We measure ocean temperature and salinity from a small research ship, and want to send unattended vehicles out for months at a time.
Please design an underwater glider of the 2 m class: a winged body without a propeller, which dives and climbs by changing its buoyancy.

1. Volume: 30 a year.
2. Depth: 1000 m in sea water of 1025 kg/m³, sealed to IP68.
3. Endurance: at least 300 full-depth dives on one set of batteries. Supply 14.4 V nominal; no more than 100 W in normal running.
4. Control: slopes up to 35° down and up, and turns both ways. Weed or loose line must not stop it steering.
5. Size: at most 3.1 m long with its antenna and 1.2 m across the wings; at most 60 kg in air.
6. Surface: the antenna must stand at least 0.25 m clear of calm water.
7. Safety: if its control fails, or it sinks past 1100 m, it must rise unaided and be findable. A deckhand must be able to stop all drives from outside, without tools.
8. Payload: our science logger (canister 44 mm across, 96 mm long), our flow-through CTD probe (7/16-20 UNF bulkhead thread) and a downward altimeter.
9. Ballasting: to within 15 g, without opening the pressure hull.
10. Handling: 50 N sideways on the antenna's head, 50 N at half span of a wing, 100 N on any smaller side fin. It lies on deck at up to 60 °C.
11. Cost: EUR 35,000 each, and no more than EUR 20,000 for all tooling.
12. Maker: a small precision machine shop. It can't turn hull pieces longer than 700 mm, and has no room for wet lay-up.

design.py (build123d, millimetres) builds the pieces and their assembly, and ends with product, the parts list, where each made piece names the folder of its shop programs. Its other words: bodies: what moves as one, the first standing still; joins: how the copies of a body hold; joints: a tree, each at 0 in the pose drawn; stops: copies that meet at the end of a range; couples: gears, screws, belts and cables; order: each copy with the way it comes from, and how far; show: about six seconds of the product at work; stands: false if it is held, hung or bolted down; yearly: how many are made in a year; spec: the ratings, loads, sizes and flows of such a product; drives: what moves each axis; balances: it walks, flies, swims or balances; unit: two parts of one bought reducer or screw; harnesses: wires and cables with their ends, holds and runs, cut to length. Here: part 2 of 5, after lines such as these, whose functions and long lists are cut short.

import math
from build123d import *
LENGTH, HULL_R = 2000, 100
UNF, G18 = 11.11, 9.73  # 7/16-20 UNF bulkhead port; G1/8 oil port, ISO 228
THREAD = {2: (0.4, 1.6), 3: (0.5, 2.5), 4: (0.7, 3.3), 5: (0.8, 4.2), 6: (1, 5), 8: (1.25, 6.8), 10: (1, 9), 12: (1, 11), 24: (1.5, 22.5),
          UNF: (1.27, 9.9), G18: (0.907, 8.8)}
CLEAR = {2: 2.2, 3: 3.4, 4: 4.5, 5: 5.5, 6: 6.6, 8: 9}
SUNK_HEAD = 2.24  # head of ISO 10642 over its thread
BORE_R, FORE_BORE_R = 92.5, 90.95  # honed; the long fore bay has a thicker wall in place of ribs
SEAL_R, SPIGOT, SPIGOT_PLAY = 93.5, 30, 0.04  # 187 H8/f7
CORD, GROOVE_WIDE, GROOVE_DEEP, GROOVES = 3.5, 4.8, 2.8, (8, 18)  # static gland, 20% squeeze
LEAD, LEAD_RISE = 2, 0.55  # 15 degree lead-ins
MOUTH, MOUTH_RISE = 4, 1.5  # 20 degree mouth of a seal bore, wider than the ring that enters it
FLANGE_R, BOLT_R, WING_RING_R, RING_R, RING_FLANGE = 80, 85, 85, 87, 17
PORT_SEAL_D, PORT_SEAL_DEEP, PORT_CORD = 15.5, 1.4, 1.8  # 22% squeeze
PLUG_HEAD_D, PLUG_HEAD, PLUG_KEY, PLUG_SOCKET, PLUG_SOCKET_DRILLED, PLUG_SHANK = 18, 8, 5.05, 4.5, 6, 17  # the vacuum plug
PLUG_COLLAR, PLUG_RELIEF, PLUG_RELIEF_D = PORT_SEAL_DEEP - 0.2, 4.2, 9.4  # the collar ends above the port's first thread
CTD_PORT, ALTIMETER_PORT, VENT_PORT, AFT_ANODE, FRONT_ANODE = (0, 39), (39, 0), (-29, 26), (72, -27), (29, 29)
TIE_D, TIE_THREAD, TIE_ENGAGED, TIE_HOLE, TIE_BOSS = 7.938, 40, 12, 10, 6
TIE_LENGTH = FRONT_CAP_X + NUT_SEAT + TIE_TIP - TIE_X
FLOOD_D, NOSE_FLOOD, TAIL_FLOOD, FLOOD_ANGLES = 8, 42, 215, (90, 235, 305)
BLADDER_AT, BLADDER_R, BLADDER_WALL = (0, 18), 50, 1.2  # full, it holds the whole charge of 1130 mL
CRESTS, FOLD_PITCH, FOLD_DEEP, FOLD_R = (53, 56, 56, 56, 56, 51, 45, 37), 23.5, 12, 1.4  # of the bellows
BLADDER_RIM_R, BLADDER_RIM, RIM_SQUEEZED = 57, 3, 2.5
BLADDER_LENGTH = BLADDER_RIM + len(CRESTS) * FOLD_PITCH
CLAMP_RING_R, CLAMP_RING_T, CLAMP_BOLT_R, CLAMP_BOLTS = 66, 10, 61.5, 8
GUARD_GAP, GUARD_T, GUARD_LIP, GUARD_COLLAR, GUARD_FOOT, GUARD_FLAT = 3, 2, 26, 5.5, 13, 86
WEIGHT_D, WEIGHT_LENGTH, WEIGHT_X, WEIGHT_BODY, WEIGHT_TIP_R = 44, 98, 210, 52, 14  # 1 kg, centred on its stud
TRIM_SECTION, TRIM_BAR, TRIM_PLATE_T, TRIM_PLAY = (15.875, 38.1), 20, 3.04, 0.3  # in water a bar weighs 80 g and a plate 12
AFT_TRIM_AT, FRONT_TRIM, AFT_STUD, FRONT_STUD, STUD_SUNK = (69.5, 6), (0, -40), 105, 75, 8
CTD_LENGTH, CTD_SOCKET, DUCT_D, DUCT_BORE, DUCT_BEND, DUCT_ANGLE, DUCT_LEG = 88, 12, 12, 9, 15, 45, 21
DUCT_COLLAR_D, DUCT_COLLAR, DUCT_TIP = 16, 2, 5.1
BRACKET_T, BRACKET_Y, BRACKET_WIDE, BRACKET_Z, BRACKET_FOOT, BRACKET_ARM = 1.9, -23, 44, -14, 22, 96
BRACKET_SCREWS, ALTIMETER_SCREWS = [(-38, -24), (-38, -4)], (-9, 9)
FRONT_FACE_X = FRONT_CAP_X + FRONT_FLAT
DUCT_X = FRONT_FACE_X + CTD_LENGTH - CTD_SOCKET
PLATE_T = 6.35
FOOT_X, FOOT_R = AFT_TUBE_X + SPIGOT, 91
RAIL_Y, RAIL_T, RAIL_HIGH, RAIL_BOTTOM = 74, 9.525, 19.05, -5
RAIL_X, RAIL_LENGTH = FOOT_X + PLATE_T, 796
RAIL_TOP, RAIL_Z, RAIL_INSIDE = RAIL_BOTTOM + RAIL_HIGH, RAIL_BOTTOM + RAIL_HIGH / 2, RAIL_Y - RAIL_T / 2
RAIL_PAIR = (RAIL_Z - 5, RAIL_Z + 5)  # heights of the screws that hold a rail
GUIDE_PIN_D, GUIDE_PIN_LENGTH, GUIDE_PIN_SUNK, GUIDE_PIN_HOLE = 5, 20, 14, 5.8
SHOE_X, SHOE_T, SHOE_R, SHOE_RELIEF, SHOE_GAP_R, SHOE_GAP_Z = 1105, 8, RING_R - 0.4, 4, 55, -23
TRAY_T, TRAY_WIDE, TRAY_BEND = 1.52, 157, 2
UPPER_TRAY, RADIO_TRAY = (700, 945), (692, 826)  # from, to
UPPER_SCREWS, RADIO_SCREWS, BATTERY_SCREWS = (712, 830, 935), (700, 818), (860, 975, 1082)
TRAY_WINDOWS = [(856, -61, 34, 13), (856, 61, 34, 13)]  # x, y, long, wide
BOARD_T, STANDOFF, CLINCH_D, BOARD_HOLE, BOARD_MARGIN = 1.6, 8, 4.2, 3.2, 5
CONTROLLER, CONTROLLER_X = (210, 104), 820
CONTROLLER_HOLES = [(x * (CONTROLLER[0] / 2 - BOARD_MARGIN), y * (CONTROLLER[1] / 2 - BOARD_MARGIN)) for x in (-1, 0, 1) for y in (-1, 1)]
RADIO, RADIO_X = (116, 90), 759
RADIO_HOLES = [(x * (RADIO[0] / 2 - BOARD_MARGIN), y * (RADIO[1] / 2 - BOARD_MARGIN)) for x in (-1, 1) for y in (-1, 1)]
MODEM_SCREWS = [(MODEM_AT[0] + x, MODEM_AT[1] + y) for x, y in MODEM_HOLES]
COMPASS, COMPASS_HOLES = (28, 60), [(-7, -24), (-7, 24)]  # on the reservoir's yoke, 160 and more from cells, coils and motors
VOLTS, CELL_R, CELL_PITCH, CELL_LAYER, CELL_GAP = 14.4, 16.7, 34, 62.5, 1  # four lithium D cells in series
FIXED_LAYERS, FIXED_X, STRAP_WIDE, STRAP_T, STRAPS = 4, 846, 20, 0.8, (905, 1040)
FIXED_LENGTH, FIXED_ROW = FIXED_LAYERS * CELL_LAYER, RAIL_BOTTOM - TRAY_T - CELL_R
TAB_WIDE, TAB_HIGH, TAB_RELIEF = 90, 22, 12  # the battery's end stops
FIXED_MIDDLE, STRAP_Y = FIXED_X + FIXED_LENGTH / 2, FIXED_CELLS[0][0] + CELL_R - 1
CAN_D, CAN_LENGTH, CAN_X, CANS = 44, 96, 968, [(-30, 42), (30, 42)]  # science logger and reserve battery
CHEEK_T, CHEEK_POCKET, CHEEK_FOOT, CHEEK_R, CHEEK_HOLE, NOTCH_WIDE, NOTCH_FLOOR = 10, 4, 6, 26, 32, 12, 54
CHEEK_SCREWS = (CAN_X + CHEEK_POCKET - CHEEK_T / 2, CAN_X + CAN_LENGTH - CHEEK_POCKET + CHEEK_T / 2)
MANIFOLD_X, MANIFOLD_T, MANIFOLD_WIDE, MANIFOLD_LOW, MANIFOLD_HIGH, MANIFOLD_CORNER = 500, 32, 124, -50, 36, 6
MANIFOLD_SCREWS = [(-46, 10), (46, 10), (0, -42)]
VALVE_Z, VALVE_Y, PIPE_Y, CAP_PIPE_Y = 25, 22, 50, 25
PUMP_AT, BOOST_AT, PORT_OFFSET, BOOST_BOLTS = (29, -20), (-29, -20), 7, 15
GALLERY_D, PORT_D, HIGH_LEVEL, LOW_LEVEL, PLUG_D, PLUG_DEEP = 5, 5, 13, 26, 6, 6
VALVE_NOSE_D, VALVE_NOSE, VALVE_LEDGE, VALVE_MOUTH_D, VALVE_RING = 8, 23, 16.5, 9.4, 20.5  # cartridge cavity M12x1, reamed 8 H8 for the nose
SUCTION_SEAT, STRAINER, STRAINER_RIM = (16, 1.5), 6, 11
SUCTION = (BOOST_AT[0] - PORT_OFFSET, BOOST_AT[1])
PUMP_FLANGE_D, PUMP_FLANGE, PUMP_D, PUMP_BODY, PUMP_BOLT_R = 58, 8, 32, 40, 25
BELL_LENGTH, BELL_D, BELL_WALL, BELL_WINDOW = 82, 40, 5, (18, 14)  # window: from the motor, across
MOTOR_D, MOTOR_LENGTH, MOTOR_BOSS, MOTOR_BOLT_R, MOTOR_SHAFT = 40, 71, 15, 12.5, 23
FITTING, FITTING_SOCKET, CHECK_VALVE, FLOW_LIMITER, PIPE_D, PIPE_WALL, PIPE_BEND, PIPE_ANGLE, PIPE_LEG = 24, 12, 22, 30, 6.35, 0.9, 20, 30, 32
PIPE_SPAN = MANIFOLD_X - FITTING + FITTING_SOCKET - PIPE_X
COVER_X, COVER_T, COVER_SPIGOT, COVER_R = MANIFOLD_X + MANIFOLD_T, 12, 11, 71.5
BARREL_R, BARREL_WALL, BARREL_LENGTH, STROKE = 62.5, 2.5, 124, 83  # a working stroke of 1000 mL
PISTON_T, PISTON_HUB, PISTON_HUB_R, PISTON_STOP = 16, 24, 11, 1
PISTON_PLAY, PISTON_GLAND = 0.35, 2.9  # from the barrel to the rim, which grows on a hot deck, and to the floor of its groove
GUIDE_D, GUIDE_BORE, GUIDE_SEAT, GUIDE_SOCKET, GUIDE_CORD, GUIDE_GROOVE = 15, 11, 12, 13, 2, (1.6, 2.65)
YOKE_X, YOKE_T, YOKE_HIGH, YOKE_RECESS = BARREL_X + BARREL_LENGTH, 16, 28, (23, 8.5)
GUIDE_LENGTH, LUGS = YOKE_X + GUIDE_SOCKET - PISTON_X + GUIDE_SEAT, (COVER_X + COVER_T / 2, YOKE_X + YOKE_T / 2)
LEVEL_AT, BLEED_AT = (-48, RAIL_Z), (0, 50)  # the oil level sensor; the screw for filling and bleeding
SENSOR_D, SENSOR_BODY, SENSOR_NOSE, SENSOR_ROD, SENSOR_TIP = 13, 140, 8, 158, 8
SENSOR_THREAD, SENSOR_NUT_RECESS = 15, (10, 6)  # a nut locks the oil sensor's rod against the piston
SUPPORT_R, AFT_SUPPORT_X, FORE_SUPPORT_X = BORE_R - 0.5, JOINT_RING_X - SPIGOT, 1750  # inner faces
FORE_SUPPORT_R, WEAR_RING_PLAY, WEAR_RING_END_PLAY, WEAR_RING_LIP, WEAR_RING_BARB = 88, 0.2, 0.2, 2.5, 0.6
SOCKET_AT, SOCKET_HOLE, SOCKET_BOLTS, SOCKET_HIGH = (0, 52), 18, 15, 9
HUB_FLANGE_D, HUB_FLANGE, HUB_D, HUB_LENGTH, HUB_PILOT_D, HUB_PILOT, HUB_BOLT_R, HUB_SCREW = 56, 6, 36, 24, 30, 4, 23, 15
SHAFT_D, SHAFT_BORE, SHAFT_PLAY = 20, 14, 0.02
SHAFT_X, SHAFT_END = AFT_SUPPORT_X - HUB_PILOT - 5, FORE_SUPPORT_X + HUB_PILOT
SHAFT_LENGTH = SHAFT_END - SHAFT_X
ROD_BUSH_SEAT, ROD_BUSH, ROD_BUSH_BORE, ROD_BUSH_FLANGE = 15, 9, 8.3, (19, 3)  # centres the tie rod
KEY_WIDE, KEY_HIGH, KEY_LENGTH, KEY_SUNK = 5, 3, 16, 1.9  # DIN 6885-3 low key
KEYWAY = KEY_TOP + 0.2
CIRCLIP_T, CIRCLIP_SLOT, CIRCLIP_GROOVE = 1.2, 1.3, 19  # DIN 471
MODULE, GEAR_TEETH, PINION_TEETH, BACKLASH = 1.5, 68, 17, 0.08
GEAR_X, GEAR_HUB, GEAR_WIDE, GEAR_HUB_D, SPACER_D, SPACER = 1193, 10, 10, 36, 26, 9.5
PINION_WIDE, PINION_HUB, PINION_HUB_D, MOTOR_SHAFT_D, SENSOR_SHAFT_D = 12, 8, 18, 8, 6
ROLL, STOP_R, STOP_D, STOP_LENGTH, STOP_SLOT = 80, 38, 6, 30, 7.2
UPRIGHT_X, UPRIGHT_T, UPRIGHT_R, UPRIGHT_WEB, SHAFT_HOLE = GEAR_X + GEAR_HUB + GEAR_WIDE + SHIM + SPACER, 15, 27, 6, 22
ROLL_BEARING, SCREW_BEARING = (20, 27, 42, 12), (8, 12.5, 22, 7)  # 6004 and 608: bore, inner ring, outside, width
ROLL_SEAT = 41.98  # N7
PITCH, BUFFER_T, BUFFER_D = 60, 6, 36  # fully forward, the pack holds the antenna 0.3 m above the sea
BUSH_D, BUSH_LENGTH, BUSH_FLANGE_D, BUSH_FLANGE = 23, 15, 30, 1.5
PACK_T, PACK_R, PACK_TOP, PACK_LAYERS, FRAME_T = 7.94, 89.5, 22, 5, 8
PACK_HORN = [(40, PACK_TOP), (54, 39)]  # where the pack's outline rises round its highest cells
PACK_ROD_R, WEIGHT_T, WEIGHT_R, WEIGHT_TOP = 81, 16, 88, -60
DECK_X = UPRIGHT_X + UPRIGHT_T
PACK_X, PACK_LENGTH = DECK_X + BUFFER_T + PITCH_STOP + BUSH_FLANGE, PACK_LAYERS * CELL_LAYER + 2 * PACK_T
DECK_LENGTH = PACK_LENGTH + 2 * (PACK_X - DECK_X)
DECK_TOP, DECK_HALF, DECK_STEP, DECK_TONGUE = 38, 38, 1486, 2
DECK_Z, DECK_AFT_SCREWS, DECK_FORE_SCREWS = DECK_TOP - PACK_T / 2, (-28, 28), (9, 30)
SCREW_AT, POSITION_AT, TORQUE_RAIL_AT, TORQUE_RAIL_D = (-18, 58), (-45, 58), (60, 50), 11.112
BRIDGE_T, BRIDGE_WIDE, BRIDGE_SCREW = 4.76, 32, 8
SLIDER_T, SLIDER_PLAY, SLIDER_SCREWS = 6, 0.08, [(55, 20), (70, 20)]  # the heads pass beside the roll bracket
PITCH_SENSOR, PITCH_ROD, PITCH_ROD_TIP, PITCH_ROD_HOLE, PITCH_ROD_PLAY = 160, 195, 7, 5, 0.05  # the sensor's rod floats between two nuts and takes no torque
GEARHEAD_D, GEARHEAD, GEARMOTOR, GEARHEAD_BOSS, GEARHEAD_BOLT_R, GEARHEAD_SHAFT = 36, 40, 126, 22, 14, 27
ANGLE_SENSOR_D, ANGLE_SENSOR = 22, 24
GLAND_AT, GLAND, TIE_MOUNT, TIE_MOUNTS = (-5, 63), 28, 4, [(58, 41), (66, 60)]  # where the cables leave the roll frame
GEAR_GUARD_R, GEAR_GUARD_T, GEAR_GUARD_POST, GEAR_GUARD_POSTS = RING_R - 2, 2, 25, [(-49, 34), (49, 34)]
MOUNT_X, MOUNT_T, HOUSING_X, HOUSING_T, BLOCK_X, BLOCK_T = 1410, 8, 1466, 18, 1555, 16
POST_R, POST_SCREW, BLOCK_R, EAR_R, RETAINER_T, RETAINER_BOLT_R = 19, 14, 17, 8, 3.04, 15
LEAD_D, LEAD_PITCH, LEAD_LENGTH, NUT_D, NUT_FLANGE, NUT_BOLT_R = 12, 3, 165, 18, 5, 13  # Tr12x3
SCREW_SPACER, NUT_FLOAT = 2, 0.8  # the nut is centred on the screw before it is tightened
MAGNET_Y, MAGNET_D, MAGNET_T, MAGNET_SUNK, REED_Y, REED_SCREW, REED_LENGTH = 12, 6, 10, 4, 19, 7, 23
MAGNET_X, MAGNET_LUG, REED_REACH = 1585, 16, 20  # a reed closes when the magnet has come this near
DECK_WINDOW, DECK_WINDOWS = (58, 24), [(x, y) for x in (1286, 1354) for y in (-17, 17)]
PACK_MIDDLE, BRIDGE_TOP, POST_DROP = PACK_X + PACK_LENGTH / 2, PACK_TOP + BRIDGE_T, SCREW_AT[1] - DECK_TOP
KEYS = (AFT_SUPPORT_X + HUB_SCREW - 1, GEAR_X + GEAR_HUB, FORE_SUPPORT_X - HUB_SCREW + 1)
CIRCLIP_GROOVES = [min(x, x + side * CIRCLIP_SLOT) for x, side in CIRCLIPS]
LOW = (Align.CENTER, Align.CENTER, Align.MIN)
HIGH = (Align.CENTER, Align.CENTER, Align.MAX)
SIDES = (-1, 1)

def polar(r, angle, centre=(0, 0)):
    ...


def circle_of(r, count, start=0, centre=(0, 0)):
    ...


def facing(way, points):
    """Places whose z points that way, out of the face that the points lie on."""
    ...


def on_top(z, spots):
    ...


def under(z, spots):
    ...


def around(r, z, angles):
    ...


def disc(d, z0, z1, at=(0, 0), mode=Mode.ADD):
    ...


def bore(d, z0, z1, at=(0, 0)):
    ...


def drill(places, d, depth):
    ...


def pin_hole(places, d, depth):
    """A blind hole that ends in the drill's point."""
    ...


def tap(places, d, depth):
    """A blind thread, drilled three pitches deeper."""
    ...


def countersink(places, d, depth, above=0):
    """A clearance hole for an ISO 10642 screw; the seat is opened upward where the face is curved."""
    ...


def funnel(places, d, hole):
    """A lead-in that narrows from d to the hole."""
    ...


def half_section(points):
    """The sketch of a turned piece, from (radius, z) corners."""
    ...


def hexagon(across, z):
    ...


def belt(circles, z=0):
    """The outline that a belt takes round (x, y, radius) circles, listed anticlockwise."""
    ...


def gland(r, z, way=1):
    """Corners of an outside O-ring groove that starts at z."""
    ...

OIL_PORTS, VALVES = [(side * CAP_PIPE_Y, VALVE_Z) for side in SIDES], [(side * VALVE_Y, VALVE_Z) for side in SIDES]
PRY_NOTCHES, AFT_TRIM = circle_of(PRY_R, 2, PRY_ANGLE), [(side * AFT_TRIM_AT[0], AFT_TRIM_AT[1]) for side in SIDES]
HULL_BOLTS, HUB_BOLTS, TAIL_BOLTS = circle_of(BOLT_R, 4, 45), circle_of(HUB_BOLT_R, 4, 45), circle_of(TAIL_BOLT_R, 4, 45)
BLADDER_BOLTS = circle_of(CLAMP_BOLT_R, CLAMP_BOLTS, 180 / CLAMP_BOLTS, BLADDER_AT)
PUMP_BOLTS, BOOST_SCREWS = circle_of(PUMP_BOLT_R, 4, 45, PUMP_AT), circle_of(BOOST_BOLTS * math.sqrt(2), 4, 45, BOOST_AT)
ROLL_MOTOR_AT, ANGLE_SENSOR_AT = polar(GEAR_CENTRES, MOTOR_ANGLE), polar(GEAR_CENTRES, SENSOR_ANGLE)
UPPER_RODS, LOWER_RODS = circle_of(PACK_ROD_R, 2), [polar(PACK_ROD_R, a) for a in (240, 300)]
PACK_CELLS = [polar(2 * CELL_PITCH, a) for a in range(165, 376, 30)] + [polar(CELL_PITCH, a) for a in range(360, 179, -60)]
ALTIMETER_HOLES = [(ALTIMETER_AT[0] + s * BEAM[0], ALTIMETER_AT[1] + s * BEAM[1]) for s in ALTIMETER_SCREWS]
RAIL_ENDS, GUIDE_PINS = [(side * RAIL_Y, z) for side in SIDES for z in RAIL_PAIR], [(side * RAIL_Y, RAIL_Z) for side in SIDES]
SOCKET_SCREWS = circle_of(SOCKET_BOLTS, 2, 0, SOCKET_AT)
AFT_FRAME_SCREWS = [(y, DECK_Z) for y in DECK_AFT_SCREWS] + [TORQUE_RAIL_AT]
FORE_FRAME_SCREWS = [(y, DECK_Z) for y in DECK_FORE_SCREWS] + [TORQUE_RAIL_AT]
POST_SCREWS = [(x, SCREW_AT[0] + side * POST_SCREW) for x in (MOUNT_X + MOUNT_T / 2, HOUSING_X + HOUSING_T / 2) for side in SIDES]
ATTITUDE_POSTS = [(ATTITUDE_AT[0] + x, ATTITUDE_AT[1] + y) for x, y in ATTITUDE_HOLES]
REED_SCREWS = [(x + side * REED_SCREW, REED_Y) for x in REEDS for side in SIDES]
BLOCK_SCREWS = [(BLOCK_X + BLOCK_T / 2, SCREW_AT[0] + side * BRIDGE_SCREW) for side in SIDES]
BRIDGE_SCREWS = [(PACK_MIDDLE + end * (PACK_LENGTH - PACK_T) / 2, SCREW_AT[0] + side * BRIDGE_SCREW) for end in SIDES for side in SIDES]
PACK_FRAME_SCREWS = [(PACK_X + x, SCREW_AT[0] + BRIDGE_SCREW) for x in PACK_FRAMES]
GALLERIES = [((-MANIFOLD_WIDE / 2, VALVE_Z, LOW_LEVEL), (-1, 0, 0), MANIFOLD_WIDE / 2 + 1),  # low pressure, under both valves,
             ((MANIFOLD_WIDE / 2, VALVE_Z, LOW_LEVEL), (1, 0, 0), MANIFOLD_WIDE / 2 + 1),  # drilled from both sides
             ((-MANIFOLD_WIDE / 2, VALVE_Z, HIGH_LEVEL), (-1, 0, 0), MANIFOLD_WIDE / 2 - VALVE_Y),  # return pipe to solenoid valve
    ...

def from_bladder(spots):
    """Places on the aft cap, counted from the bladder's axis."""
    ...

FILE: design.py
def make_bladder_guard():
    """A trough that guides the bellows and keeps it off trim, studs, cable and drop weight. The trim stands on its feet, and its flats keep the bars from turning."""
    collar, heads = CLAMP_RING_T + GUARD_COLLAR, under(CLAMP_RING_T, from_bladder(BLADDER_BOLTS))
    taper = [(r + GUARD_GAP, BLADDER_RIM + k * FOLD_PITCH) for k, r in enumerate(CRESTS, 1)][-4:]
    wide, first, flat = taper[0][0], CRESTS[0] + GUARD_GAP, AFT_TRIM_AT[0] - TRIM_SECTION[0] / 2 - TRIM_PLAY
    end = BLADDER_LENGTH + GUARD_GAP
    with BuildPart() as guard:
        revolve(half_section([(0, CLAMP_RING_T), (wide + GUARD_T, CLAMP_RING_T), *((r + GUARD_T, z) for r, z in taper),
                              (CRESTS[-1] + GUARD_T / 2, end + GUARD_T), (0, end + GUARD_T)]), Axis.Z)
        with Locations(from_bladder([(0, AFT_TRIM_AT[1])])):
            Box(2 * flat, TRIM_SECTION[1], GUARD_FLAT, align=LOW)
            Box(2 * AFT_TRIM_AT[0] + TRIM_SECTION[0], TRIM_SECTION[1], GUARD_FOOT, align=LOW)
        revolve(half_section([(0, 0), (CLAMP_RING_R + TRIM_PLAY, 0), (CLAMP_RING_R + TRIM_PLAY, CLAMP_RING_T), (first, CLAMP_RING_T), (first, collar),
                              (wide, collar), *taper, (CRESTS[-1], end), (0, end)]), Axis.Z, mode=Mode.SUBTRACT)
        with Locations((0, GUARD_LIP, collar)):
            Box(2 * HULL_R, HULL_R, BLADDER_LENGTH, align=(Align.CENTER, Align.MIN, Align.MIN), mode=Mode.SUBTRACT)
        drill(under(0, from_bladder(AFT_TRIM)), CLEAR[5], GUARD_FOOT)
        drill(heads, 7.8, 4.3)
        drill(around(wide + 2 * GUARD_T, collar + FLOOD_D, [270]), FLOOD_D, 3 * GUARD_T)  # drain
    return guard.part


def make_clamp_ring():
    neck, recess = BLADDER_R + 0.1, BLADDER_RIM_R + 1
    with BuildPart() as ring:
        revolve(half_section([(recess, 0), (CLAMP_RING_R, 0), (CLAMP_RING_R, CLAMP_RING_T - 0.5), (CLAMP_RING_R - 0.5, CLAMP_RING_T),
                              (neck + 2, CLAMP_RING_T), (neck, CLAMP_RING_T - 2), (neck, RIM_SQUEEZED + 0.5), (neck + 0.5, RIM_SQUEEZED),
                              (recess, RIM_SQUEEZED)]), Axis.Z)
        drill(on_top(CLAMP_RING_T, circle_of(CLAMP_BOLT_R, CLAMP_BOLTS, 180 / CLAMP_BOLTS)), CLEAR[4], CLAMP_RING_T)
    return ring.part


def make_drop_weight():
    """Its tip is rounded, so that it slides off the edge of its window."""
    r = WEIGHT_D / 2
    with BuildPart() as weight:
        revolve(half_section([(0, 0), (r - 1, 0), (r, 1), (r, WEIGHT_BODY), (WEIGHT_TIP_R, WEIGHT_LENGTH), (0, WEIGHT_LENGTH)]), Axis.Z)
        fillet(weight.edges().group_by(Axis.Z)[-1], 12)
        tap(under(0, [(0, 0)]), 8, 12)
    return weight.part


def trim_weight(thick):
    with BuildPart() as weight:
        Box(*TRIM_SECTION, thick, align=LOW)
        bore(CLEAR[5], 0, thick)
    return weight.part


def make_trim_bar():
    return trim_weight(TRIM_BAR)


def make_trim_plate():
    return trim_weight(TRIM_PLATE_T)


def make_intake_duct():
    """Leads the ram flow at the nose's tip through the CTD's cell, whose water changes in about a second; the fairing holds it in."""
    drop, length = CTD_PORT[1], LENGTH - DUCT_X
    with BuildPart() as duct:
        with BuildLine(Plane.YZ):
            FilletPolyline((0, 0), (0, DUCT_LEG), (-drop, DUCT_LEG + drop / math.tan(math.radians(DUCT_ANGLE))), (-drop, length), radius=DUCT_BEND)
        with BuildSketch():
            Circle(DUCT_D / 2)
            Circle(DUCT_BORE / 2, mode=Mode.SUBTRACT)
        sweep()
        disc(DUCT_COLLAR_D, length - DUCT_TIP - DUCT_COLLAR, length - DUCT_TIP, (0, -drop))
        bore(DUCT_BORE, length - DUCT_TIP - DUCT_COLLAR, length, (0, -drop))
        chamfer(duct.faces().sort_by(Axis.Z)[0].outer_wire().edges() + duct.faces().sort_by(Axis.Z)[-1].outer_wire().edges(), 0.6)
    return duct.part


def make_vacuum_plug():
    """Round, with a socket: an evacuation cup of 19 bore and 28 outside seats on the cap round it, and turns it by a sealed key."""
    r, relief, head = UNF / 2, PLUG_RELIEF_D / 2, PLUG_HEAD_D / 2
    with BuildPart() as plug:
        revolve(half_section([(0, -PLUG_SHANK), (r - 1, -PLUG_SHANK), (r, 1 - PLUG_SHANK), (r, -PLUG_RELIEF), (relief, -PLUG_RELIEF), (relief, -PLUG_COLLAR),
                              (r, -PLUG_COLLAR), (r, 0), (head, 0), (head, PLUG_HEAD - 0.5), (head - 0.5, PLUG_HEAD), (0, PLUG_HEAD)]), Axis.Z)
        pin_hole(on_top(PLUG_HEAD, [(0, 0)]), round(PLUG_KEY), PLUG_SOCKET_DRILLED)
        extrude(hexagon(PLUG_KEY, PLUG_HEAD), -PLUG_SOCKET, mode=Mode.SUBTRACT)
    return plug.part


def make_altimeter_bracket():
    """The foot lies on z = 0, the arm's outer face on x = 0."""
    with BuildPart() as bracket:
        with BuildSketch(Plane.XZ) as sketch:
            Polygon((0, 0), (0, BRACKET_ARM), (-BRACKET_T, BRACKET_ARM), (-BRACKET_T, BRACKET_T), (-BRACKET_FOOT, BRACKET_T), (-BRACKET_FOOT, 0), align=None)
            fillet(sketch.vertices().sort_by_distance((0, 0, 0))[0], TRAY_BEND + BRACKET_T)
            fillet(sketch.vertices().sort_by_distance((-BRACKET_T, BRACKET_T, 0))[0], TRAY_BEND)
        extrude(amount=BRACKET_WIDE / 2, both=True)
        drill(under(0, [(y - BRACKET_Y, z - BRACKET_Z) for y, z in BRACKET_SCREWS]), CLEAR[4], BRACKET_T)
        drill(facing((1, 0, 0), [(0, z - BRACKET_Z, x - FRONT_FACE_X) for x, z in ALTIMETER_HOLES]), CLEAR[4], BRACKET_T)
    return bracket.part


# ---------------------------------------------------------------- chassis
def make_tie_rod():
    with BuildPart() as rod:
        disc(TIE_D, 0, TIE_LENGTH)
        disc(8, 0, TIE_THREAD)
        disc(8, TIE_LENGTH - TIE_THREAD, TIE_LENGTH)
    return rod.part


def make_chassis_foot():
    with BuildPart() as foot:
        with BuildSketch() as sketch:
            Circle(FOOT_R)
            Circle(FLANGE_R - 2, mode=Mode.SUBTRACT)
            with Locations([(side * RAIL_Y, RAIL_Z) for side in SIDES]):
                Rectangle(20, RAIL_HIGH + 6)
            fillet([v for v in sketch.vertices() if abs(v.Y) > 1], 3)
        extrude(amount=PLATE_T)
        drill(on_top(PLATE_T, HULL_BOLTS), CLEAR[5], PLATE_T)
        countersink(under(0, RAIL_ENDS), 4, PLATE_T)
    return foot.part


def make_chassis_rail():
    half = RAIL_HIGH / 2
    with BuildPart() as rail:
        Box(RAIL_T, RAIL_HIGH, RAIL_LENGTH, align=LOW)
        tap(under(0, [(0, z - RAIL_Z) for z in RAIL_PAIR]), 4, 11)
        pin_hole(on_top(RAIL_LENGTH, [(0, 0)]), GUIDE_PIN_D, GUIDE_PIN_SUNK)
        drill(facing((1, 0, 0), [(RAIL_T / 2, z - RAIL_Z, x - RAIL_X) for x in (*LUGS, SHOE_X) for z in RAIL_PAIR]), CLEAR[4], RAIL_T)
        tap(facing((0, 1, 0), [(0, half, x - RAIL_X) for x in UPPER_SCREWS + CHEEK_SCREWS]), 3, 7.5)
        tap(facing((0, -1, 0), [(0, -half, x - RAIL_X) for x in RADIO_SCREWS + BATTERY_SCREWS]), 3, 7.5)
    return rail.part


def make_chassis_shoe():
    """Rides on the fin tube's front rib and holds the rails' ends level, so that their pins find the support plate."""
    ledge = RAIL_BOTTOM - SHOE_RELIEF
    with BuildPart() as shoe:
        with BuildSketch() as sketch:
            Circle(SHOE_R)
            with Locations((0, ledge)):
                Rectangle(2 * HULL_R, HULL_R, align=(Align.CENTER, Align.MAX), mode=Mode.INTERSECT)
                Rectangle(2 * RAIL_INSIDE, RAIL_TOP - ledge, align=(Align.CENTER, Align.MIN))
            fillet([v for v in sketch.vertices() if abs(v.Y - ledge) < 0.01], SHOE_RELIEF)
            with Locations((0, SHOE_GAP_Z + HULL_R / 2)):
                SlotCenterToCenter(HULL_R, 2 * SHOE_GAP_R, rotation=90, mode=Mode.SUBTRACT)
        extrude(amount=SHOE_T)
        for side in SIDES:
            drill(facing((side, 0, 0), [(side * RAIL_INSIDE, z, SHOE_T / 2) for z in RAIL_PAIR]), 4, RAIL_INSIDE - SHOE_GAP_R)
    return shoe.part


def board_tray(ends, screws, board_x, board, standoffs, windows=()):
    """x counts from the middle of the board."""
    with BuildPart() as tray:
        with BuildSketch():
            with Locations((sum(ends) / 2 - board_x, 0)):
                RectangleRounded(ends[1] - ends[0], TRAY_WIDE, 4)
            with Locations([(x - board_x, side * RAIL_Y) for x in screws for side in SIDES]):
                Circle(CLEAR[3] / 2, mode=Mode.SUBTRACT)
            with Locations(standoffs):
                Circle(CLINCH_D / 2, mode=Mode.SUBTRACT)
            with GridLocations(board[0] / 2 - BOARD_MARGIN, 0, 2, 1):
                RectangleRounded(board[0] / 2 - 22, board[1] - 30, 8, mode=Mode.SUBTRACT)
            for x, y, long, wide in windows:
                with Locations((x - board_x, y)):
                    SlotOverall(long, wide, mode=Mode.SUBTRACT)
        extrude(amount=TRAY_T)
    return tray.part


def make_upper_tray():
    return board_tray(UPPER_TRAY, UPPER_SCREWS, CONTROLLER_X, CONTROLLER, CONTROLLER_HOLES, TRAY_WINDOWS)


def make_radio_tray():
    return board_tray(RADIO_TRAY, RADIO_SCREWS, RADIO_X, RADIO, RADIO_HOLES)


def make_battery_tray():
    """Drawn with its end stops up; it is fitted upside down."""
    inside = FIXED_LENGTH + 2 * TRAY_BEND
    with BuildPart() as tray:
        with BuildSketch(Plane.XZ):
            RectangleRounded(inside + 2 * TRAY_T, 2 * TAB_HIGH, TRAY_BEND + TRAY_T, align=(Align.CENTER, Align.MIN))
            with Locations((0, TAB_HIGH)):
                RectangleRounded(inside, 2 * (TAB_HIGH - TRAY_T), TRAY_BEND, mode=Mode.SUBTRACT)
                Rectangle(2 * inside, 2 * TAB_HIGH, align=(Align.CENTER, Align.MIN), mode=Mode.SUBTRACT)
        extrude(amount=TAB_WIDE / 2, both=True)
        with BuildSketch():
            RectangleRounded(FIXED_LENGTH - TAB_RELIEF, TRAY_WIDE, 4)
            with Locations([(x - FIXED_MIDDLE, side * RAIL_Y) for x in BATTERY_SCREWS for side in SIDES]):
                Circle(CLEAR[3] / 2, mode=Mode.SUBTRACT)
            with Locations([(x - FIXED_MIDDLE, side * TRAY_WIDE / 2) for x in STRAPS for side in SIDES]):
                RectangleRounded(STRAP_WIDE + 6, TRAY_WIDE - 2 * STRAP_Y, 2, mode=Mode.SUBTRACT)
        extrude(amount=TRAY_T)
    return tray.part


def make_payload_cheek():
    (y, z), foot = CANS[1], RAIL_TOP + CHEEK_FOOT
    with BuildPart() as cheek:
        with BuildSketch() as sketch:
            with Locations((0, RAIL_TOP)):
                Rectangle(TRAY_WIDE, CHEEK_FOOT, align=(Align.CENTER, Align.MIN))
                Rectangle(2 * (y + CHEEK_R), z + CHEEK_R - RAIL_TOP, align=(Align.CENTER, Align.MIN))
            fillet(sketch.vertices().group_by(Axis.Y)[-1], CHEEK_R)
            fillet([v for v in sketch.vertices() if abs(v.Y - foot) < 0.01 and abs(v.X) < RAIL_INSIDE], 6)
            with Locations((0, z + CHEEK_R)):
                SlotOverall(2 * (z + CHEEK_R - NOTCH_FLOOR), NOTCH_WIDE, rotation=90, mode=Mode.SUBTRACT)  # the trunk lies in here
        extrude(amount=CHEEK_T)
        drill(on_top(CHEEK_T, CANS), CAN_D + 0.4, CHEEK_POCKET)
        drill(on_top(CHEEK_T, CANS), CHEEK_HOLE, CHEEK_T)
        drill(facing((0, -1, 0), [(side * RAIL_Y, RAIL_TOP, CHEEK_T / 2) for side in SIDES]), CLEAR[3], CHEEK_FOOT)
    return cheek.part


# ---------------------------------------------------------------- buoyancy engine
def make_manifold():
    """Pumps and valves stand on z = 0. Out: boost pump, low gallery, plunger pump, check valve. Back: flow limiter, solenoid valve, low gallery, boost pump."""
    pipes = [(side * PIPE_Y, VALVE_Z) for side in SIDES]
    with BuildPart() as block:
        with BuildSketch():
            with Locations((0, (MANIFOLD_LOW + MANIFOLD_HIGH) / 2)):
                RectangleRounded(MANIFOLD_WIDE, MANIFOLD_HIGH - MANIFOLD_LOW, MANIFOLD_CORNER)
        extrude(amount=MANIFOLD_T)
        bore(TIE_HOLE, 0, MANIFOLD_T)
        drill(under(0, MANIFOLD_SCREWS), CLEAR[5], MANIFOLD_T)
        tap(under(0, PUMP_BOLTS), 4, 8.5)
        tap(under(0, BOOST_SCREWS), 3, 7.5)
        drill(under(0, VALVES), PORT_SEAL_D, PORT_SEAL_DEEP)
        for spots, d in ((VALVES, 12), (pipes, G18)):
            drill(under(0, spots), d, 10)
            drill(under(0, spots), THREAD[d][1], VALVE_LEDGE)
        drill(under(0, VALVES), VALVE_NOSE_D, LOW_LEVEL + 1)
        pin_hole(under(0, VALVES), VALVE_NOSE_D - 0.2, LOW_LEVEL + 1.5)
        funnel(under(VALVE_LEDGE, VALVES), VALVE_MOUTH_D, VALVE_NOSE_D)
        drill(under(0, [(side * VALVE_Y, PUMP_AT[1]) for side in SIDES]), PORT_D, LOW_LEVEL + 1)
        drill(under(0, [(PUMP_AT[0] + PORT_OFFSET, PUMP_AT[1])]), PORT_D, HIGH_LEVEL + 1)
        drill(under(0, [SUCTION]), PORT_D, MANIFOLD_T)
        for mouth, way, length in GALLERIES:
            pin_hole(facing(way, [mouth]), GALLERY_D, length)
            drill(facing(way, [mouth]), PLUG_D, PLUG_DEEP)
    return block.part


def make_pump_bell():
    r, neck = PUMP_D / 2 + 0.05, BELL_LENGTH - BELL_WALL
    with BuildPart() as bell:
        revolve(half_section([(MOTOR_BOSS / 2 + 0.05, 0), (BELL_D / 2 - 0.5, 0), (BELL_D / 2, 0.5), (BELL_D / 2, neck), (PUMP_FLANGE_D / 2, neck),
                              (PUMP_FLANGE_D / 2, BELL_LENGTH), (r + 1, BELL_LENGTH), (r, BELL_LENGTH - 1), (r, BELL_WALL),
                              (MOTOR_BOSS / 2 + 0.05, BELL_WALL)]), Axis.Z)
        drill(under(0, circle_of(MOTOR_BOLT_R, 4, 45)), CLEAR[3], BELL_WALL)
        drill(on_top(BELL_LENGTH, circle_of(PUMP_BOLT_R, 4, 45)), CLEAR[4], BELL_WALL)
        drill(around(BELL_D / 2, BELL_WINDOW[0], [0]), BELL_WINDOW[1], BELL_D / 4)  # the key reaches the coupling through here
    return bell.part


def oil_pipe(span):
    offset = PIPE_Y - CAP_PIPE_Y
    with BuildPart() as pipe:
        with BuildLine(Plane.XZ):
            FilletPolyline((0, 0), (0, PIPE_LEG), (offset, PIPE_LEG + offset / math.tan(math.radians(PIPE_ANGLE))), (offset, span), radius=PIPE_BEND)
        with BuildSketch():
            Circle(PIPE_D / 2)
            Circle(PIPE_D / 2 - PIPE_WALL, mode=Mode.SUBTRACT)
        sweep()
    return pipe.part


def make_pressure_pipe():
    return oil_pipe(PIPE_SPAN - CHECK_VALVE)


def make_return_pipe():
    return oil_pipe(PIPE_SPAN - FLOW_LIMITER)


def guide_gland(r, z):
    """Corners of the groove for the O-ring on the guide tube, downward from z."""
    floor = GUIDE_D / 2 + GUIDE_GROOVE[0]
    return [(r, z), (floor, z), (floor, z - GUIDE_GROOVE[1]), (r, z - GUIDE_GROOVE[1])]

def make_reservoir_cover():
    r, seat, face = BARREL_R - SPIGOT_PLAY, GUIDE_D / 2 + 0.05, COVER_T + COVER_SPIGOT
    top = face + PISTON_STOP
    with BuildPart() as cover:
        revolve(half_section([(TIE_HOLE / 2, 0), (COVER_R, 0), (COVER_R, COVER_T), (r, COVER_T), *gland(r, COVER_T + MOUTH), (r, face - 1),
                              (r - LEAD_RISE, face), (PISTON_HUB_R, face), (PISTON_HUB_R - 1, top), (seat + 0.5, top), (seat, top - 0.5),
                              *guide_gland(seat, top - 3), (seat, top - GUIDE_SEAT), (TIE_HOLE / 2, top - GUIDE_SEAT)]), Axis.Z)
        Box(2 * RAIL_INSIDE, LENGTH, LENGTH, mode=Mode.INTERSECT)  # the two flats that lie on the rails
        for side in SIDES:
            tap(facing((side, 0, 0), [(side * RAIL_INSIDE, z, COVER_T / 2) for z in RAIL_PAIR]), 4, 12)
        tap(under(0, MANIFOLD_SCREWS), 5, 10)
        drill(under(0, [SUCTION]), THREAD[G18][1], face)
        drill(under(0, [SUCTION]), G18, SUCTION_SEAT[1] + STRAINER + 2)
        drill(under(0, [SUCTION]), *SUCTION_SEAT)  # seat of the port's O-ring
    return cover.part


def make_reservoir_barrel():
    outside = BARREL_R + BARREL_WALL
    with BuildPart() as barrel:
        revolve(half_section([(BARREL_R + MOUTH_RISE, 0), (outside, 0), (outside, BARREL_LENGTH), (BARREL_R + MOUTH_RISE, BARREL_LENGTH),
                              (BARREL_R, BARREL_LENGTH - MOUTH), (BARREL_R, MOUTH)]), Axis.Z)
    return barrel.part


def make_reservoir_piston():
    r, floor, hole, land = BARREL_R - PISTON_PLAY, BARREL_R - PISTON_GLAND, GUIDE_D / 2 + 0.1, (PISTON_T - GROOVE_WIDE) / 2
    groove = [(r, land), (floor, land), (floor, PISTON_T - land), (r, PISTON_T - land)]
    with BuildPart() as piston:
        revolve(half_section([(hole + 0.5, 0), (r - 1, 0), (r, 1), *groove, (r, PISTON_T - 1), (r - 1, PISTON_T),
                              (PISTON_HUB_R, PISTON_T), (PISTON_HUB_R, PISTON_HUB), (hole, PISTON_HUB), *guide_gland(hole, 7), (hole, 0.5)]), Axis.Z)
        tap(on_top(PISTON_T, [LEVEL_AT]), 4, SENSOR_TIP + 1.5)
        drill(on_top(PISTON_T, [BLEED_AT]), 6, PISTON_T)
    return piston.part


def make_guide_tube():
    with BuildPart() as tube:
        disc(GUIDE_D, 0, GUIDE_LENGTH)
        chamfer(tube.edges().filter_by(GeomType.CIRCLE), 0.8)
        bore(GUIDE_BORE, 0, GUIDE_LENGTH)
    return tube.part


def make_reservoir_yoke():
    """Holds barrel and guide tube on the cover, and stops the piston."""
    with BuildPart() as yoke:
        with Locations((0, RAIL_TOP - YOKE_HIGH / 2)):
            Box(2 * RAIL_INSIDE, YOKE_HIGH, YOKE_T, align=LOW)
        bore(TIE_HOLE, 0, YOKE_T)
        bore(GUIDE_D + 0.1, 0, GUIDE_SOCKET)
        drill(under(0, [(0, 0)]), *YOKE_RECESS)  # takes the piston's hub
        bore(8, 0, YOKE_T, LEVEL_AT)
        drill(under(0, [LEVEL_AT]), *SENSOR_NUT_RECESS)  # takes the sensor rod's nut
        tap(facing((0, 1, 0), [(y, RAIL_TOP, YOKE_T / 2) for _, y in COMPASS_HOLES]), 3, 7.5)
        for side in SIDES:
            tap(facing((side, 0, 0), [(side * RAIL_INSIDE, z, YOKE_T / 2) for z in RAIL_PAIR]), 4, 12)
    return yoke.part


# ---------------------------------------------------------------- central shaft and roll gearing
def support_plate(r, windows, holes):
    """windows: ((x, y), diameter) for the laser; holes: (spots, diameter) for the drill."""
    with BuildPart() as plate:
        disc(2 * r, 0, PLATE_T)
        for at, d in [((0, 0), HUB_PILOT_D + 0.3), *windows]:
            bore(d, 0, PLATE_T, at)
        for spots, d in [(HUB_BOLTS, 4), *holes]:
            drill(on_top(PLATE_T, spots), d, PLATE_T)
    return plate.part


def make_aft_support_plate():
    windows = [(SOCKET_AT, SOCKET_HOLE), *((polar(56, a), 44) for a in (210, 270, 330)), *((polar(56, a), 36) for a in (35, 145))]
    return support_plate(SUPPORT_R, windows, [(HULL_BOLTS, CLEAR[5]), (SOCKET_SCREWS, 3), (GUIDE_PINS, GUIDE_PIN_HOLE)])


def make_fore_support_plate():
    return support_plate(FORE_SUPPORT_R, [(polar(57, a), 49) for a in range(-30, 211, 60)], [])


def make_wear_ring():
    """Snaps over the fore support plate's rim, so that only acetal touches the hull's seal land and bore."""
    r, seat, front = FORE_BORE_R - WEAR_RING_PLAY, FORE_SUPPORT_R, PLATE_T + WEAR_RING_LIP
    with BuildPart() as ring:
        revolve(half_section([(seat + 0.3, -WEAR_RING_LIP), (r - LEAD_RISE, -WEAR_RING_LIP), (r, LEAD - WEAR_RING_LIP), (r, front - MOUTH), (r - MOUTH_RISE, front),
                              (seat - WEAR_RING_LIP, front), (seat - WEAR_RING_LIP, PLATE_T), (seat, PLATE_T), (seat, -WEAR_RING_END_PLAY),
                              (seat - WEAR_RING_BARB, -WEAR_RING_END_PLAY), (seat - WEAR_RING_BARB, -0.7)]), Axis.Z)
    return ring.part


def keyway(length):
    with Locations((0, 0, -length)):
        Box(KEYWAY, KEY_WIDE, 3 * length, align=(Align.MIN, Align.CENTER, Align.MIN), mode=Mode.SUBTRACT)


def make_shaft_flange():
    r = SHAFT_D / 2
    with BuildPart() as flange:
        revolve(half_section([(r, -HUB_PILOT), (HUB_PILOT_D / 2 - 0.5, -HUB_PILOT), (HUB_PILOT_D / 2, 0.5 - HUB_PILOT), (HUB_PILOT_D / 2, 0),
                              (HUB_FLANGE_D / 2, 0), (HUB_FLANGE_D / 2, HUB_FLANGE), (HUB_D / 2, HUB_FLANGE), (HUB_D / 2, HUB_LENGTH - 1),
                              (HUB_D / 2 - 1, HUB_LENGTH), (r + 0.5, HUB_LENGTH), (r, HUB_LENGTH - 0.5)]), Axis.Z)
        keyway(HUB_LENGTH)
        drill(on_top(HUB_FLANGE, HUB_BOLTS), CLEAR[4], HUB_FLANGE)
        drill(around(HUB_D / 2, HUB_SCREW, [0]), 5, HUB_D / 4)
    return flange.part


def make_central_shaft():
    with BuildPart() as shaft:
        disc(SHAFT_D - SHAFT_PLAY, 0, SHAFT_LENGTH)
        chamfer(shaft.edges().filter_by(GeomType.CIRCLE), 0.8)
        for x in CIRCLIP_GROOVES:
            z = x - SHAFT_X
            revolve(half_section([(CIRCLIP_GROOVE / 2, z), (SHAFT_D, z), (SHAFT_D, z + CIRCLIP_SLOT), (CIRCLIP_GROOVE / 2, z + CIRCLIP_SLOT)]), Axis.Z, mode=Mode.SUBTRACT)
        bore(SHAFT_BORE, 0, SHAFT_LENGTH)
        bore(ROD_BUSH_SEAT, SHAFT_LENGTH - ROD_BUSH - 0.5, SHAFT_LENGTH)
        with BuildSketch(Plane.YZ.offset(SHAFT_D / 2 - KEY_SUNK)):
            with Locations([(0, x - SHAFT_X) for x in KEYS]):
                SlotOverall(KEY_LENGTH, KEY_WIDE, rotation=90)
        extrude(amount=KEY_HIGH, mode=Mode.SUBTRACT)
    return shaft.part


def make_rod_bush():
    """Lifts the tie rod onto the axis, so that it finds the front cap's hole."""
    r, hole, (d, high) = ROD_BUSH_SEAT / 2 + 0.04, ROD_BUSH_BORE / 2, ROD_BUSH_FLANGE
    with BuildPart() as bush:
        revolve(half_section([(SHAFT_BORE / 2 - 0.1, -ROD_BUSH), (r - 0.3, -ROD_BUSH), (r, 1 - ROD_BUSH), (r, 0), (d / 2, 0), (d / 2, high),
                              (hole, high), (hole, -2)]), Axis.Z)
    return bush.part


def gear_outline(teeth, z):
    """20 degree involute teeth, the first on +x."""
    pitch, pressure = MODULE * teeth / 2, math.radians(20)
    base, root, tip = pitch * math.cos(pressure), pitch - 1.25 * MODULE, pitch + MODULE

    def half(r):
        roll = math.acos(min(base / r, 1))
        return math.degrees((math.pi * MODULE / 2 - BACKLASH) / (2 * pitch) + math.tan(pressure) - pressure - math.tan(roll) + roll)

    radii = [root + (tip - root) * k / 5 for k in range(6)]
    with BuildSketch(Plane.XY.offset(z)) as sketch:
        with BuildLine():
            for k in range(teeth):
                a = k * 360 / teeth
                for side in SIDES:
                    Spline(*[polar(r, a + side * half(r)) for r in radii])
                CenterArc((0, 0), tip, a - half(tip), 2 * half(tip))
                CenterArc((0, 0), root, a + half(root), 360 / teeth - 2 * half(root))
        make_face()
    return sketch.sketch


def make_central_gear():
    top, sweep_half = GEAR_HUB + GEAR_WIDE, ROLL - math.degrees((STOP_SLOT - STOP_D) / 2 / STOP_R)
    with BuildPart() as gear:
        disc(GEAR_HUB_D, 0, GEAR_HUB)
        extrude(gear_outline(GEAR_TEETH, GEAR_HUB), GEAR_WIDE, dir=(0, 0, 1))
        revolve(half_section([(0, 0), (SHAFT_D / 2, 0), (SHAFT_D / 2, top - 0.5), (SHAFT_D / 2 + 0.5, top), (0, top)]), Axis.Z, mode=Mode.SUBTRACT)
        keyway(top)
        with BuildSketch():
            with BuildLine(mode=Mode.PRIVATE):
                track = CenterArc((0, 0), STOP_R, 90 - sweep_half, 2 * sweep_half)
            SlotArc(track.edge(), STOP_SLOT)  # the roll stop
        extrude(amount=top, dir=(0, 0, 1), mode=Mode.SUBTRACT)
    return gear.part


def pinion(shaft):
    top = PINION_WIDE + PINION_HUB
    with BuildPart() as wheel:
        extrude(gear_outline(PINION_TEETH, 0), PINION_WIDE, dir=(0, 0, 1))
        disc(PINION_HUB_D, PINION_WIDE, top)
        revolve(half_section([(0, 0), (shaft / 2, 0), (shaft / 2, top - 0.5), (shaft / 2 + 0.5, top), (0, top)]), Axis.Z, mode=Mode.SUBTRACT)
        drill(around(PINION_HUB_D / 2, top - PINION_HUB / 2, [0]), 4, PINION_HUB_D / 2)
    return wheel.part


def make_drive_pinion():
    return pinion(MOTOR_SHAFT_D)


def make_sensor_pinion():
    return pinion(SENSOR_SHAFT_D)


def make_gear_spacer():
    with BuildPart() as spacer:
        disc(SPACER_D, 0, SPACER)
        bore(SHAFT_D + 0.2, 0, SPACER)
    return spacer.part


# ---------------------------------------------------------------- roll frame
def bearing_seat(place, outside, width, relief):
    """A seat with its lead-in; the floor is relieved so that it touches the outer ring only."""
    drill(place, outside, width)
    drill(place, outside - 5, width + relief)
    with Locations(*place):
        Cone(outside / 2, outside / 2 + 0.5, 0.5, align=HIGH, mode=Mode.SUBTRACT)


def make_roll_bracket():
    with BuildPart() as bracket:
        extrude(belt([(0, 0, UPRIGHT_R), (*TORQUE_RAIL_AT, 9), (*ROLL_MOTOR_AT, 22), (*ANGLE_SENSOR_AT, 16), (*GEAR_GUARD_POSTS[0], 6)]), UPRIGHT_T, dir=(0, 0, 1))
        bore(SHAFT_HOLE, 0, UPRIGHT_T)
        bearing_seat(under(0, [(0, 0)]), ROLL_SEAT, ROLL_BEARING[3], 0.5)
        bore(GEARHEAD_D + 1, UPRIGHT_WEB, UPRIGHT_T, ROLL_MOTOR_AT)
        bore(GEARHEAD_BOSS + 0.1, 0, UPRIGHT_WEB, ROLL_MOTOR_AT)
        drill(under(0, circle_of(GEARHEAD_BOLT_R, 4, 0, ROLL_MOTOR_AT)), CLEAR[3], UPRIGHT_WEB)
        bore(ANGLE_SENSOR_D + 1, UPRIGHT_WEB, UPRIGHT_T, ANGLE_SENSOR_AT)
        bore(10, 0, UPRIGHT_WEB, ANGLE_SENSOR_AT)
        bore(STOP_D, 0, UPRIGHT_T, (0, STOP_R))
        bore(10, 0, UPRIGHT_T, GLAND_AT)
        drill(under(0, AFT_FRAME_SCREWS), CLEAR[4], UPRIGHT_T)
        tap(under(0, GEAR_GUARD_POSTS), 3, 7.5)
    return bracket.part


def make_gear_guard():
    """Turns with the frame, and shuts the roll loop's room off from gear and pinions."""
    with BuildPart() as guard:
        disc(2 * GEAR_GUARD_R, 0, GEAR_GUARD_T)
        bore(GEAR_HUB_D + 3, 0, GEAR_GUARD_T)
        bore(13, 0, GEAR_GUARD_T, GLAND_AT)
        drill(under(0, GEAR_GUARD_POSTS), CLEAR[3], GEAR_GUARD_T)
    return guard.part


def make_front_bracket():
    with BuildPart() as bracket:
        extrude(belt([(0, 0, UPRIGHT_R), (*TORQUE_RAIL_AT, 9), (*FORE_FRAME_SCREWS[0], 9)]), UPRIGHT_T, dir=(0, 0, 1))
        bore(SHAFT_HOLE, 0, UPRIGHT_T)
        bearing_seat(on_top(UPRIGHT_T, [(0, 0)]), ROLL_SEAT, ROLL_BEARING[3], 0.5)
        drill(under(0, FORE_FRAME_SCREWS), CLEAR[4], UPRIGHT_T)
    return bracket.part


def make_drive_deck():
    step = DECK_STEP - DECK_X
    with BuildPart() as deck:
        with BuildSketch() as sketch:
            Polygon((0, -DECK_HALF), (step, -DECK_HALF), (step, DECK_TONGUE), (DECK_LENGTH, DECK_TONGUE), (DECK_LENGTH, DECK_HALF), (0, DECK_HALF), align=None)
            fillet(sketch.vertices().group_by(Axis.X)[1], 6)
            with Locations([(x - DECK_X, y) for x, y in DECK_WINDOWS]):
                RectangleRounded(*DECK_WINDOW, 6, mode=Mode.SUBTRACT)
        extrude(amount=PACK_T)
        countersink(under(0, [(x - DECK_X, y) for x, y in POST_SCREWS]), 4, PACK_T)
        drill(on_top(PACK_T, [(x - DECK_X, y) for x, y in ATTITUDE_POSTS + REED_SCREWS]), 3, PACK_T)
        tap(facing((-1, 0, 0), [(0, y, PACK_T / 2) for y in DECK_AFT_SCREWS]), 4, 11.5)
        tap(facing((1, 0, 0), [(DECK_LENGTH, y, PACK_T / 2) for y in DECK_FORE_SCREWS]), 4, 11.5)
    return deck.part


def make_torque_rail():
    with BuildPart() as rail:
        disc(TORQUE_RAIL_D, 0, DECK_LENGTH)
        tap(under(0, [(0, 0)]) + on_top(DECK_LENGTH, [(0, 0)]), 4, 11.5)
    return rail.part


def post_outline(r, drop, ear):
    """A round-topped upright about the lead screw, with or without the ear for the position sensor."""
    reach = SCREW_AT[0] - POSITION_AT[0]
    with BuildSketch() as sketch:
        Circle(r)
        Rectangle(2 * r, drop, align=(Align.CENTER, Align.MAX))
        if ear:
            with Locations((-reach / 2, 0)):
                SlotCenterToCenter(reach, 2 * EAR_R)
            fillet([v for v in sketch.vertices() if abs(abs(v.Y) - EAR_R) < 0.01 and v.X > 1 - reach], 6)
    return sketch.sketch


def make_motor_mount():
    with BuildPart() as mount:
        extrude(post_outline(POST_R, POST_DROP, ear=False), MOUNT_T)
        bore(GEARHEAD_BOSS + 0.1, 0, MOUNT_T)
        drill(under(0, circle_of(GEARHEAD_BOLT_R, 4)), CLEAR[3], MOUNT_T)
        tap(facing((0, -1, 0), [(side * POST_SCREW, -POST_DROP, MOUNT_T / 2) for side in SIDES]), 4, 9.5)
    return mount.part


def make_bearing_housing():
    with BuildPart() as housing:
        extrude(post_outline(POST_R, POST_DROP, ear=True), HOUSING_T)
        bearing_seat(under(0, [(0, 0)]), SCREW_BEARING[2], 2 * SCREW_BEARING[3], HOUSING_T)
        bore(8, 0, HOUSING_T, (POSITION_AT[0] - SCREW_AT[0], 0))
        tap(under(0, circle_of(RETAINER_BOLT_R, 4)), 3, 6.5)
        tap(facing((0, -1, 0), [(side * POST_SCREW, -POST_DROP, HOUSING_T / 2) for side in SIDES]), 4, 9.5)
    return housing.part


def make_bearing_retainer():
    with BuildPart() as retainer:
        disc(2 * POST_R + 1, 0, RETAINER_T)
        bore(SCREW_BEARING[2] - 4, 0, RETAINER_T)
        drill(under(0, circle_of(RETAINER_BOLT_R, 4)), CLEAR[3], RETAINER_T)
    return retainer.part


def make_buffer():
    with BuildPart() as buffer:
        disc(BUFFER_D, 0, BUFFER_T)
        bore(SHAFT_HOLE, 0, BUFFER_T)
    return buffer.part


# ---------------------------------------------------------------- pitch pack
def make_nut_block():
    drop = SCREW_AT[1] - BRIDGE_TOP
    with BuildPart() as block:
        extrude(post_outline(BLOCK_R, drop, ear=True), BLOCK_T)
        bore(NUT_D + NUT_FLOAT, 0, BLOCK_T)
        bore(PITCH_ROD_HOLE, 0, BLOCK_T, (POSITION_AT[0] - SCREW_AT[0], 0))
        drill(under(0, circle_of(NUT_BOLT_R, 4)), 3 + NUT_FLOAT, BLOCK_T)
        tap(facing((0, -1, 0), [(side * BRIDGE_SCREW, -drop, BLOCK_T / 2) for side in SIDES]), 4, 8.5)
    return block.part


def pack_outline():
    edge = [*PACK_HORN, (HULL_R, PACK_HORN[1][1]), (HULL_R, HULL_R)]
    with BuildSketch() as sketch:
        Circle(PACK_R)
        Polygon(*edge, *[(-y, z) for y, z in reversed(edge)], align=None, mode=Mode.SUBTRACT)
        fillet([v for v in sketch.vertices() if v.Y > 1], 8)
    return sketch.sketch


def pack_cover(front):
    with BuildPart() as cover:
        extrude(pack_outline(), PACK_T)
        bore(BUSH_D, 0, PACK_T)
        drill(under(0, UPPER_RODS + LOWER_RODS), CLEAR[5], PACK_T)
        drill(under(0, [polar(52, a) for a in range(195, 346, 50)]), 30, PACK_T)
        tap(facing((0, 1, 0), [(SCREW_AT[0] + side * BRIDGE_SCREW, PACK_TOP, PACK_T / 2) for side in SIDES]), 4, 8.5)
        if not front:
            drill(under(0, SLIDER_SCREWS), 4, PACK_T)
    return cover.part


def make_rear_pack_cover():
    return pack_cover(front=False)


def make_front_pack_cover():
    return pack_cover(front=True)


def make_pack_frame():
    with BuildPart() as frame:
        extrude(pack_outline(), FRAME_T)
        with BuildSketch():
            Polygon(*PACK_CELLS, align=None)
            offset(amount=CELL_R + 0.3)
            Rectangle(2 * CELL_PITCH, PACK_TOP + 2)
            Rectangle(2 * CELL_PITCH, CELL_PITCH, align=(Align.CENTER, Align.MAX))
            with Locations(UPPER_RODS + LOWER_RODS):
                Circle(3)
            brow = [(y + 2, z - 5) for y, z in PACK_HORN]
            Polygon(*brow, *[(-y, z) for y, z in reversed(brow)], align=None, mode=Mode.SUBTRACT)
        extrude(amount=FRAME_T, mode=Mode.SUBTRACT)
        drill(facing((0, 1, 0), [(SCREW_AT[0] + BRIDGE_SCREW, PACK_TOP, FRAME_T / 2)]), 4, PACK_TOP)
    return frame.part


def make_pack_bridge():
    magnet = (MAGNET_X - PACK_MIDDLE, MAGNET_Y - SCREW_AT[0])
    with BuildPart() as bridge:
        with BuildSketch():
            RectangleRounded(PACK_LENGTH + 6, BRIDGE_WIDE, 3)
            with Locations((magnet[0], magnet[1] / 2)):
                SlotCenterToCenter(magnet[1], MAGNET_LUG, rotation=90)
        extrude(amount=BRIDGE_T)
        bore(MAGNET_D + 0.2, 0, BRIDGE_T, magnet)
        countersink(on_top(BRIDGE_T, [(x - PACK_MIDDLE, y - SCREW_AT[0]) for x, y in BRIDGE_SCREWS + PACK_FRAME_SCREWS]), 4, BRIDGE_T)
        countersink(under(0, [(x - PACK_MIDDLE, y - SCREW_AT[0]) for x, y in BLOCK_SCREWS]), 4, BRIDGE_T)
    return bridge.part


def make_torque_slider():
    y, z = TORQUE_RAIL_AT
    low = SLIDER_SCREWS[0][1]
    with BuildPart() as slider:
        with BuildSketch() as sketch:
            Polygon((y - 15, low - 6), (y + 16, low - 6), (y + 16, low + 6), (y + 10, z + 4), (y - 10, z + 4), (y - 15, low + 6), align=None)
            fillet(sketch.vertices(), 2)
            with Locations((y, z + 10)):
                SlotCenterToCenter(22, TORQUE_RAIL_D + SLIDER_PLAY, rotation=90, mode=Mode.SUBTRACT)
        extrude(amount=SLIDER_T)
        drill(under(0, SLIDER_SCREWS), CLEAR[4], SLIDER_T)
    return slider.part


def make_counterweight():
    with BuildPart() as weight:
        with BuildSketch() as sketch:
            Circle(WEIGHT_R)
            with Locations((0, WEIGHT_TOP)):
                Rectangle(2 * HULL_R, HULL_R, align=(Align.CENTER, Align.MAX), mode=Mode.INTERSECT)
            fillet(sketch.vertices(), 4)
        extrude(amount=WEIGHT_T)
        drill(under(0, LOWER_RODS), CLEAR[5], WEIGHT_T)
    return weight.part


# ---------------------------------------------------------------- standard parts
def make_cap_screw(d, length):
    head, key = {2: (3.8, 1.5), 3: (5.5, 2.5), 4: (7, 3), 5: (8.5, 4), 6: (10, 5)}[d]
    with BuildPart() as screw:
        revolve(half_section([(0, -length), (0.38 * d, -length), (d / 2, 0.12 * d - length), (d / 2, 0), (head / 2, 0), (head / 2, 0.9 * d), (0.45 * head, d), (0, d)]), Axis.Z)
        extrude(hexagon(key, d), -0.55 * d, mode=Mode.SUBTRACT)
    return screw.part


def make_button_screw(d, length):
    head, key = {3: (5.7, 2), 4: (7.6, 2.5), 6: (10.5, 4)}[d]
    with BuildPart() as screw:
        with BuildSketch(Plane.XZ):
            with BuildLine():
                edge = Polyline((0.2 * head + 0.4, 0.55 * d), (0, 0.55 * d), (0, -length), (d / 2, -length), (d / 2, 0), (head / 2, 0), (head / 2, 0.08 * d))
                RadiusArc(edge @ 0, edge @ 1, 0.6 * head)
            make_face()
        revolve(axis=Axis.Z)
        extrude(hexagon(key, 0.55 * d), -0.35 * d, mode=Mode.SUBTRACT)
    return screw.part


def make_sunk_screw(d, length):
    r = SUNK_HEAD * d / 2
    with BuildPart() as screw:
        revolve(half_section([(0, -length), (0.4 * d, -length), (d / 2, 0.1 * d - length), (d / 2, d / 2 - r), (r, 0), (0, 0)]), Axis.Z)
        extrude(hexagon(0.5 * d + 0.5, 0), -0.4 * d, mode=Mode.SUBTRACT)
    return screw.part


def make_set_screw(d, length):
    with BuildPart() as screw:
        disc(d, -length, 0)
        chamfer(screw.edges().group_by(Axis.Z)[0], 0.12 * d)
        extrude(hexagon(d / 2, 0), -d / 2, mode=Mode.SUBTRACT)
    return screw.part


def make_nut(d, across, high):
    with BuildPart() as nut:
        extrude(hexagon(across, 0), high)
        bore(d, 0, high)
    return nut.part


def make_lock_nut(d):
    across, high, collar = {4: (7, 3.2, 5), 5: (8, 4.7, 6.2), 6: (10, 5.2, 7), 8: (13, 6.8, 9.2)}[d]
    with BuildPart() as nut:
        extrude(hexagon(across, 0), high)
        with Locations((0, 0, high)):
            Cone(0.47 * across, 0.4 * across, collar - high, align=LOW)
        bore(d, 0, collar)
    return nut.part


def make_sleeve(inside, outside, length):
    """Washers, bearing rings, spring pins, inserts and standoffs."""
    with BuildPart() as sleeve:
        disc(outside, 0, length)
        if inside:
            bore(inside, 0, length)
    return sleeve.part


def make_o_ring(inside, cord):
    with BuildPart() as ring:
        Torus((inside + cord) / 2, cord / 2)
    return ring.part


def make_circlip():
    r = CIRCLIP_GROOVE / 2
    with BuildPart() as clip:
        with BuildSketch():
            with Locations((0, 0.5)):
                Circle(r + 2.1)
            with Locations([(side * 3.8, -r - 1.3) for side in SIDES]):
                Circle(2.1)
                Circle(1, mode=Mode.SUBTRACT)
            Circle(r, mode=Mode.SUBTRACT)
            Rectangle(3.6, 2 * r, align=(Align.CENTER, Align.MAX), mode=Mode.SUBTRACT)
        extrude(amount=CIRCLIP_T)
    return clip.part


def make_key():
    with BuildPart() as key:
        with BuildSketch(Plane.YZ):
            SlotOverall(KEY_LENGTH, KEY_WIDE, rotation=90)
        extrude(amount=KEY_HIGH)
    return key.part


def make_bush():
    with BuildPart() as bush:
        disc(BUSH_FLANGE_D, 0, BUSH_FLANGE)
        disc(BUSH_D, -BUSH_LENGTH, 0)
        bore(SHAFT_D + 0.06, -BUSH_LENGTH, BUSH_FLANGE)
    return bush.part


def make_hex_standoff(length):
    with BuildPart() as standoff:
        extrude(hexagon(5.5, 0), length)
        disc(3, -6, 0)
        bore(3, length - 6, length)
    return standoff.part


def make_board(size, holes, small_holes=()):
    with BuildPart() as board:
        with BuildSketch():
            Rectangle(*size)
            with Locations(holes):
                Circle(BOARD_HOLE / 2, mode=Mode.SUBTRACT)
        extrude(amount=BOARD_T)
        for at in small_holes:
            bore(CLEAR[2], 0, BOARD_T, at)
    return board.part


def make_controller_board():
    return make_board(CONTROLLER, CONTROLLER_HOLES)


def make_radio_board():
    return make_board(RADIO, RADIO_HOLES, MODEM_SCREWS)
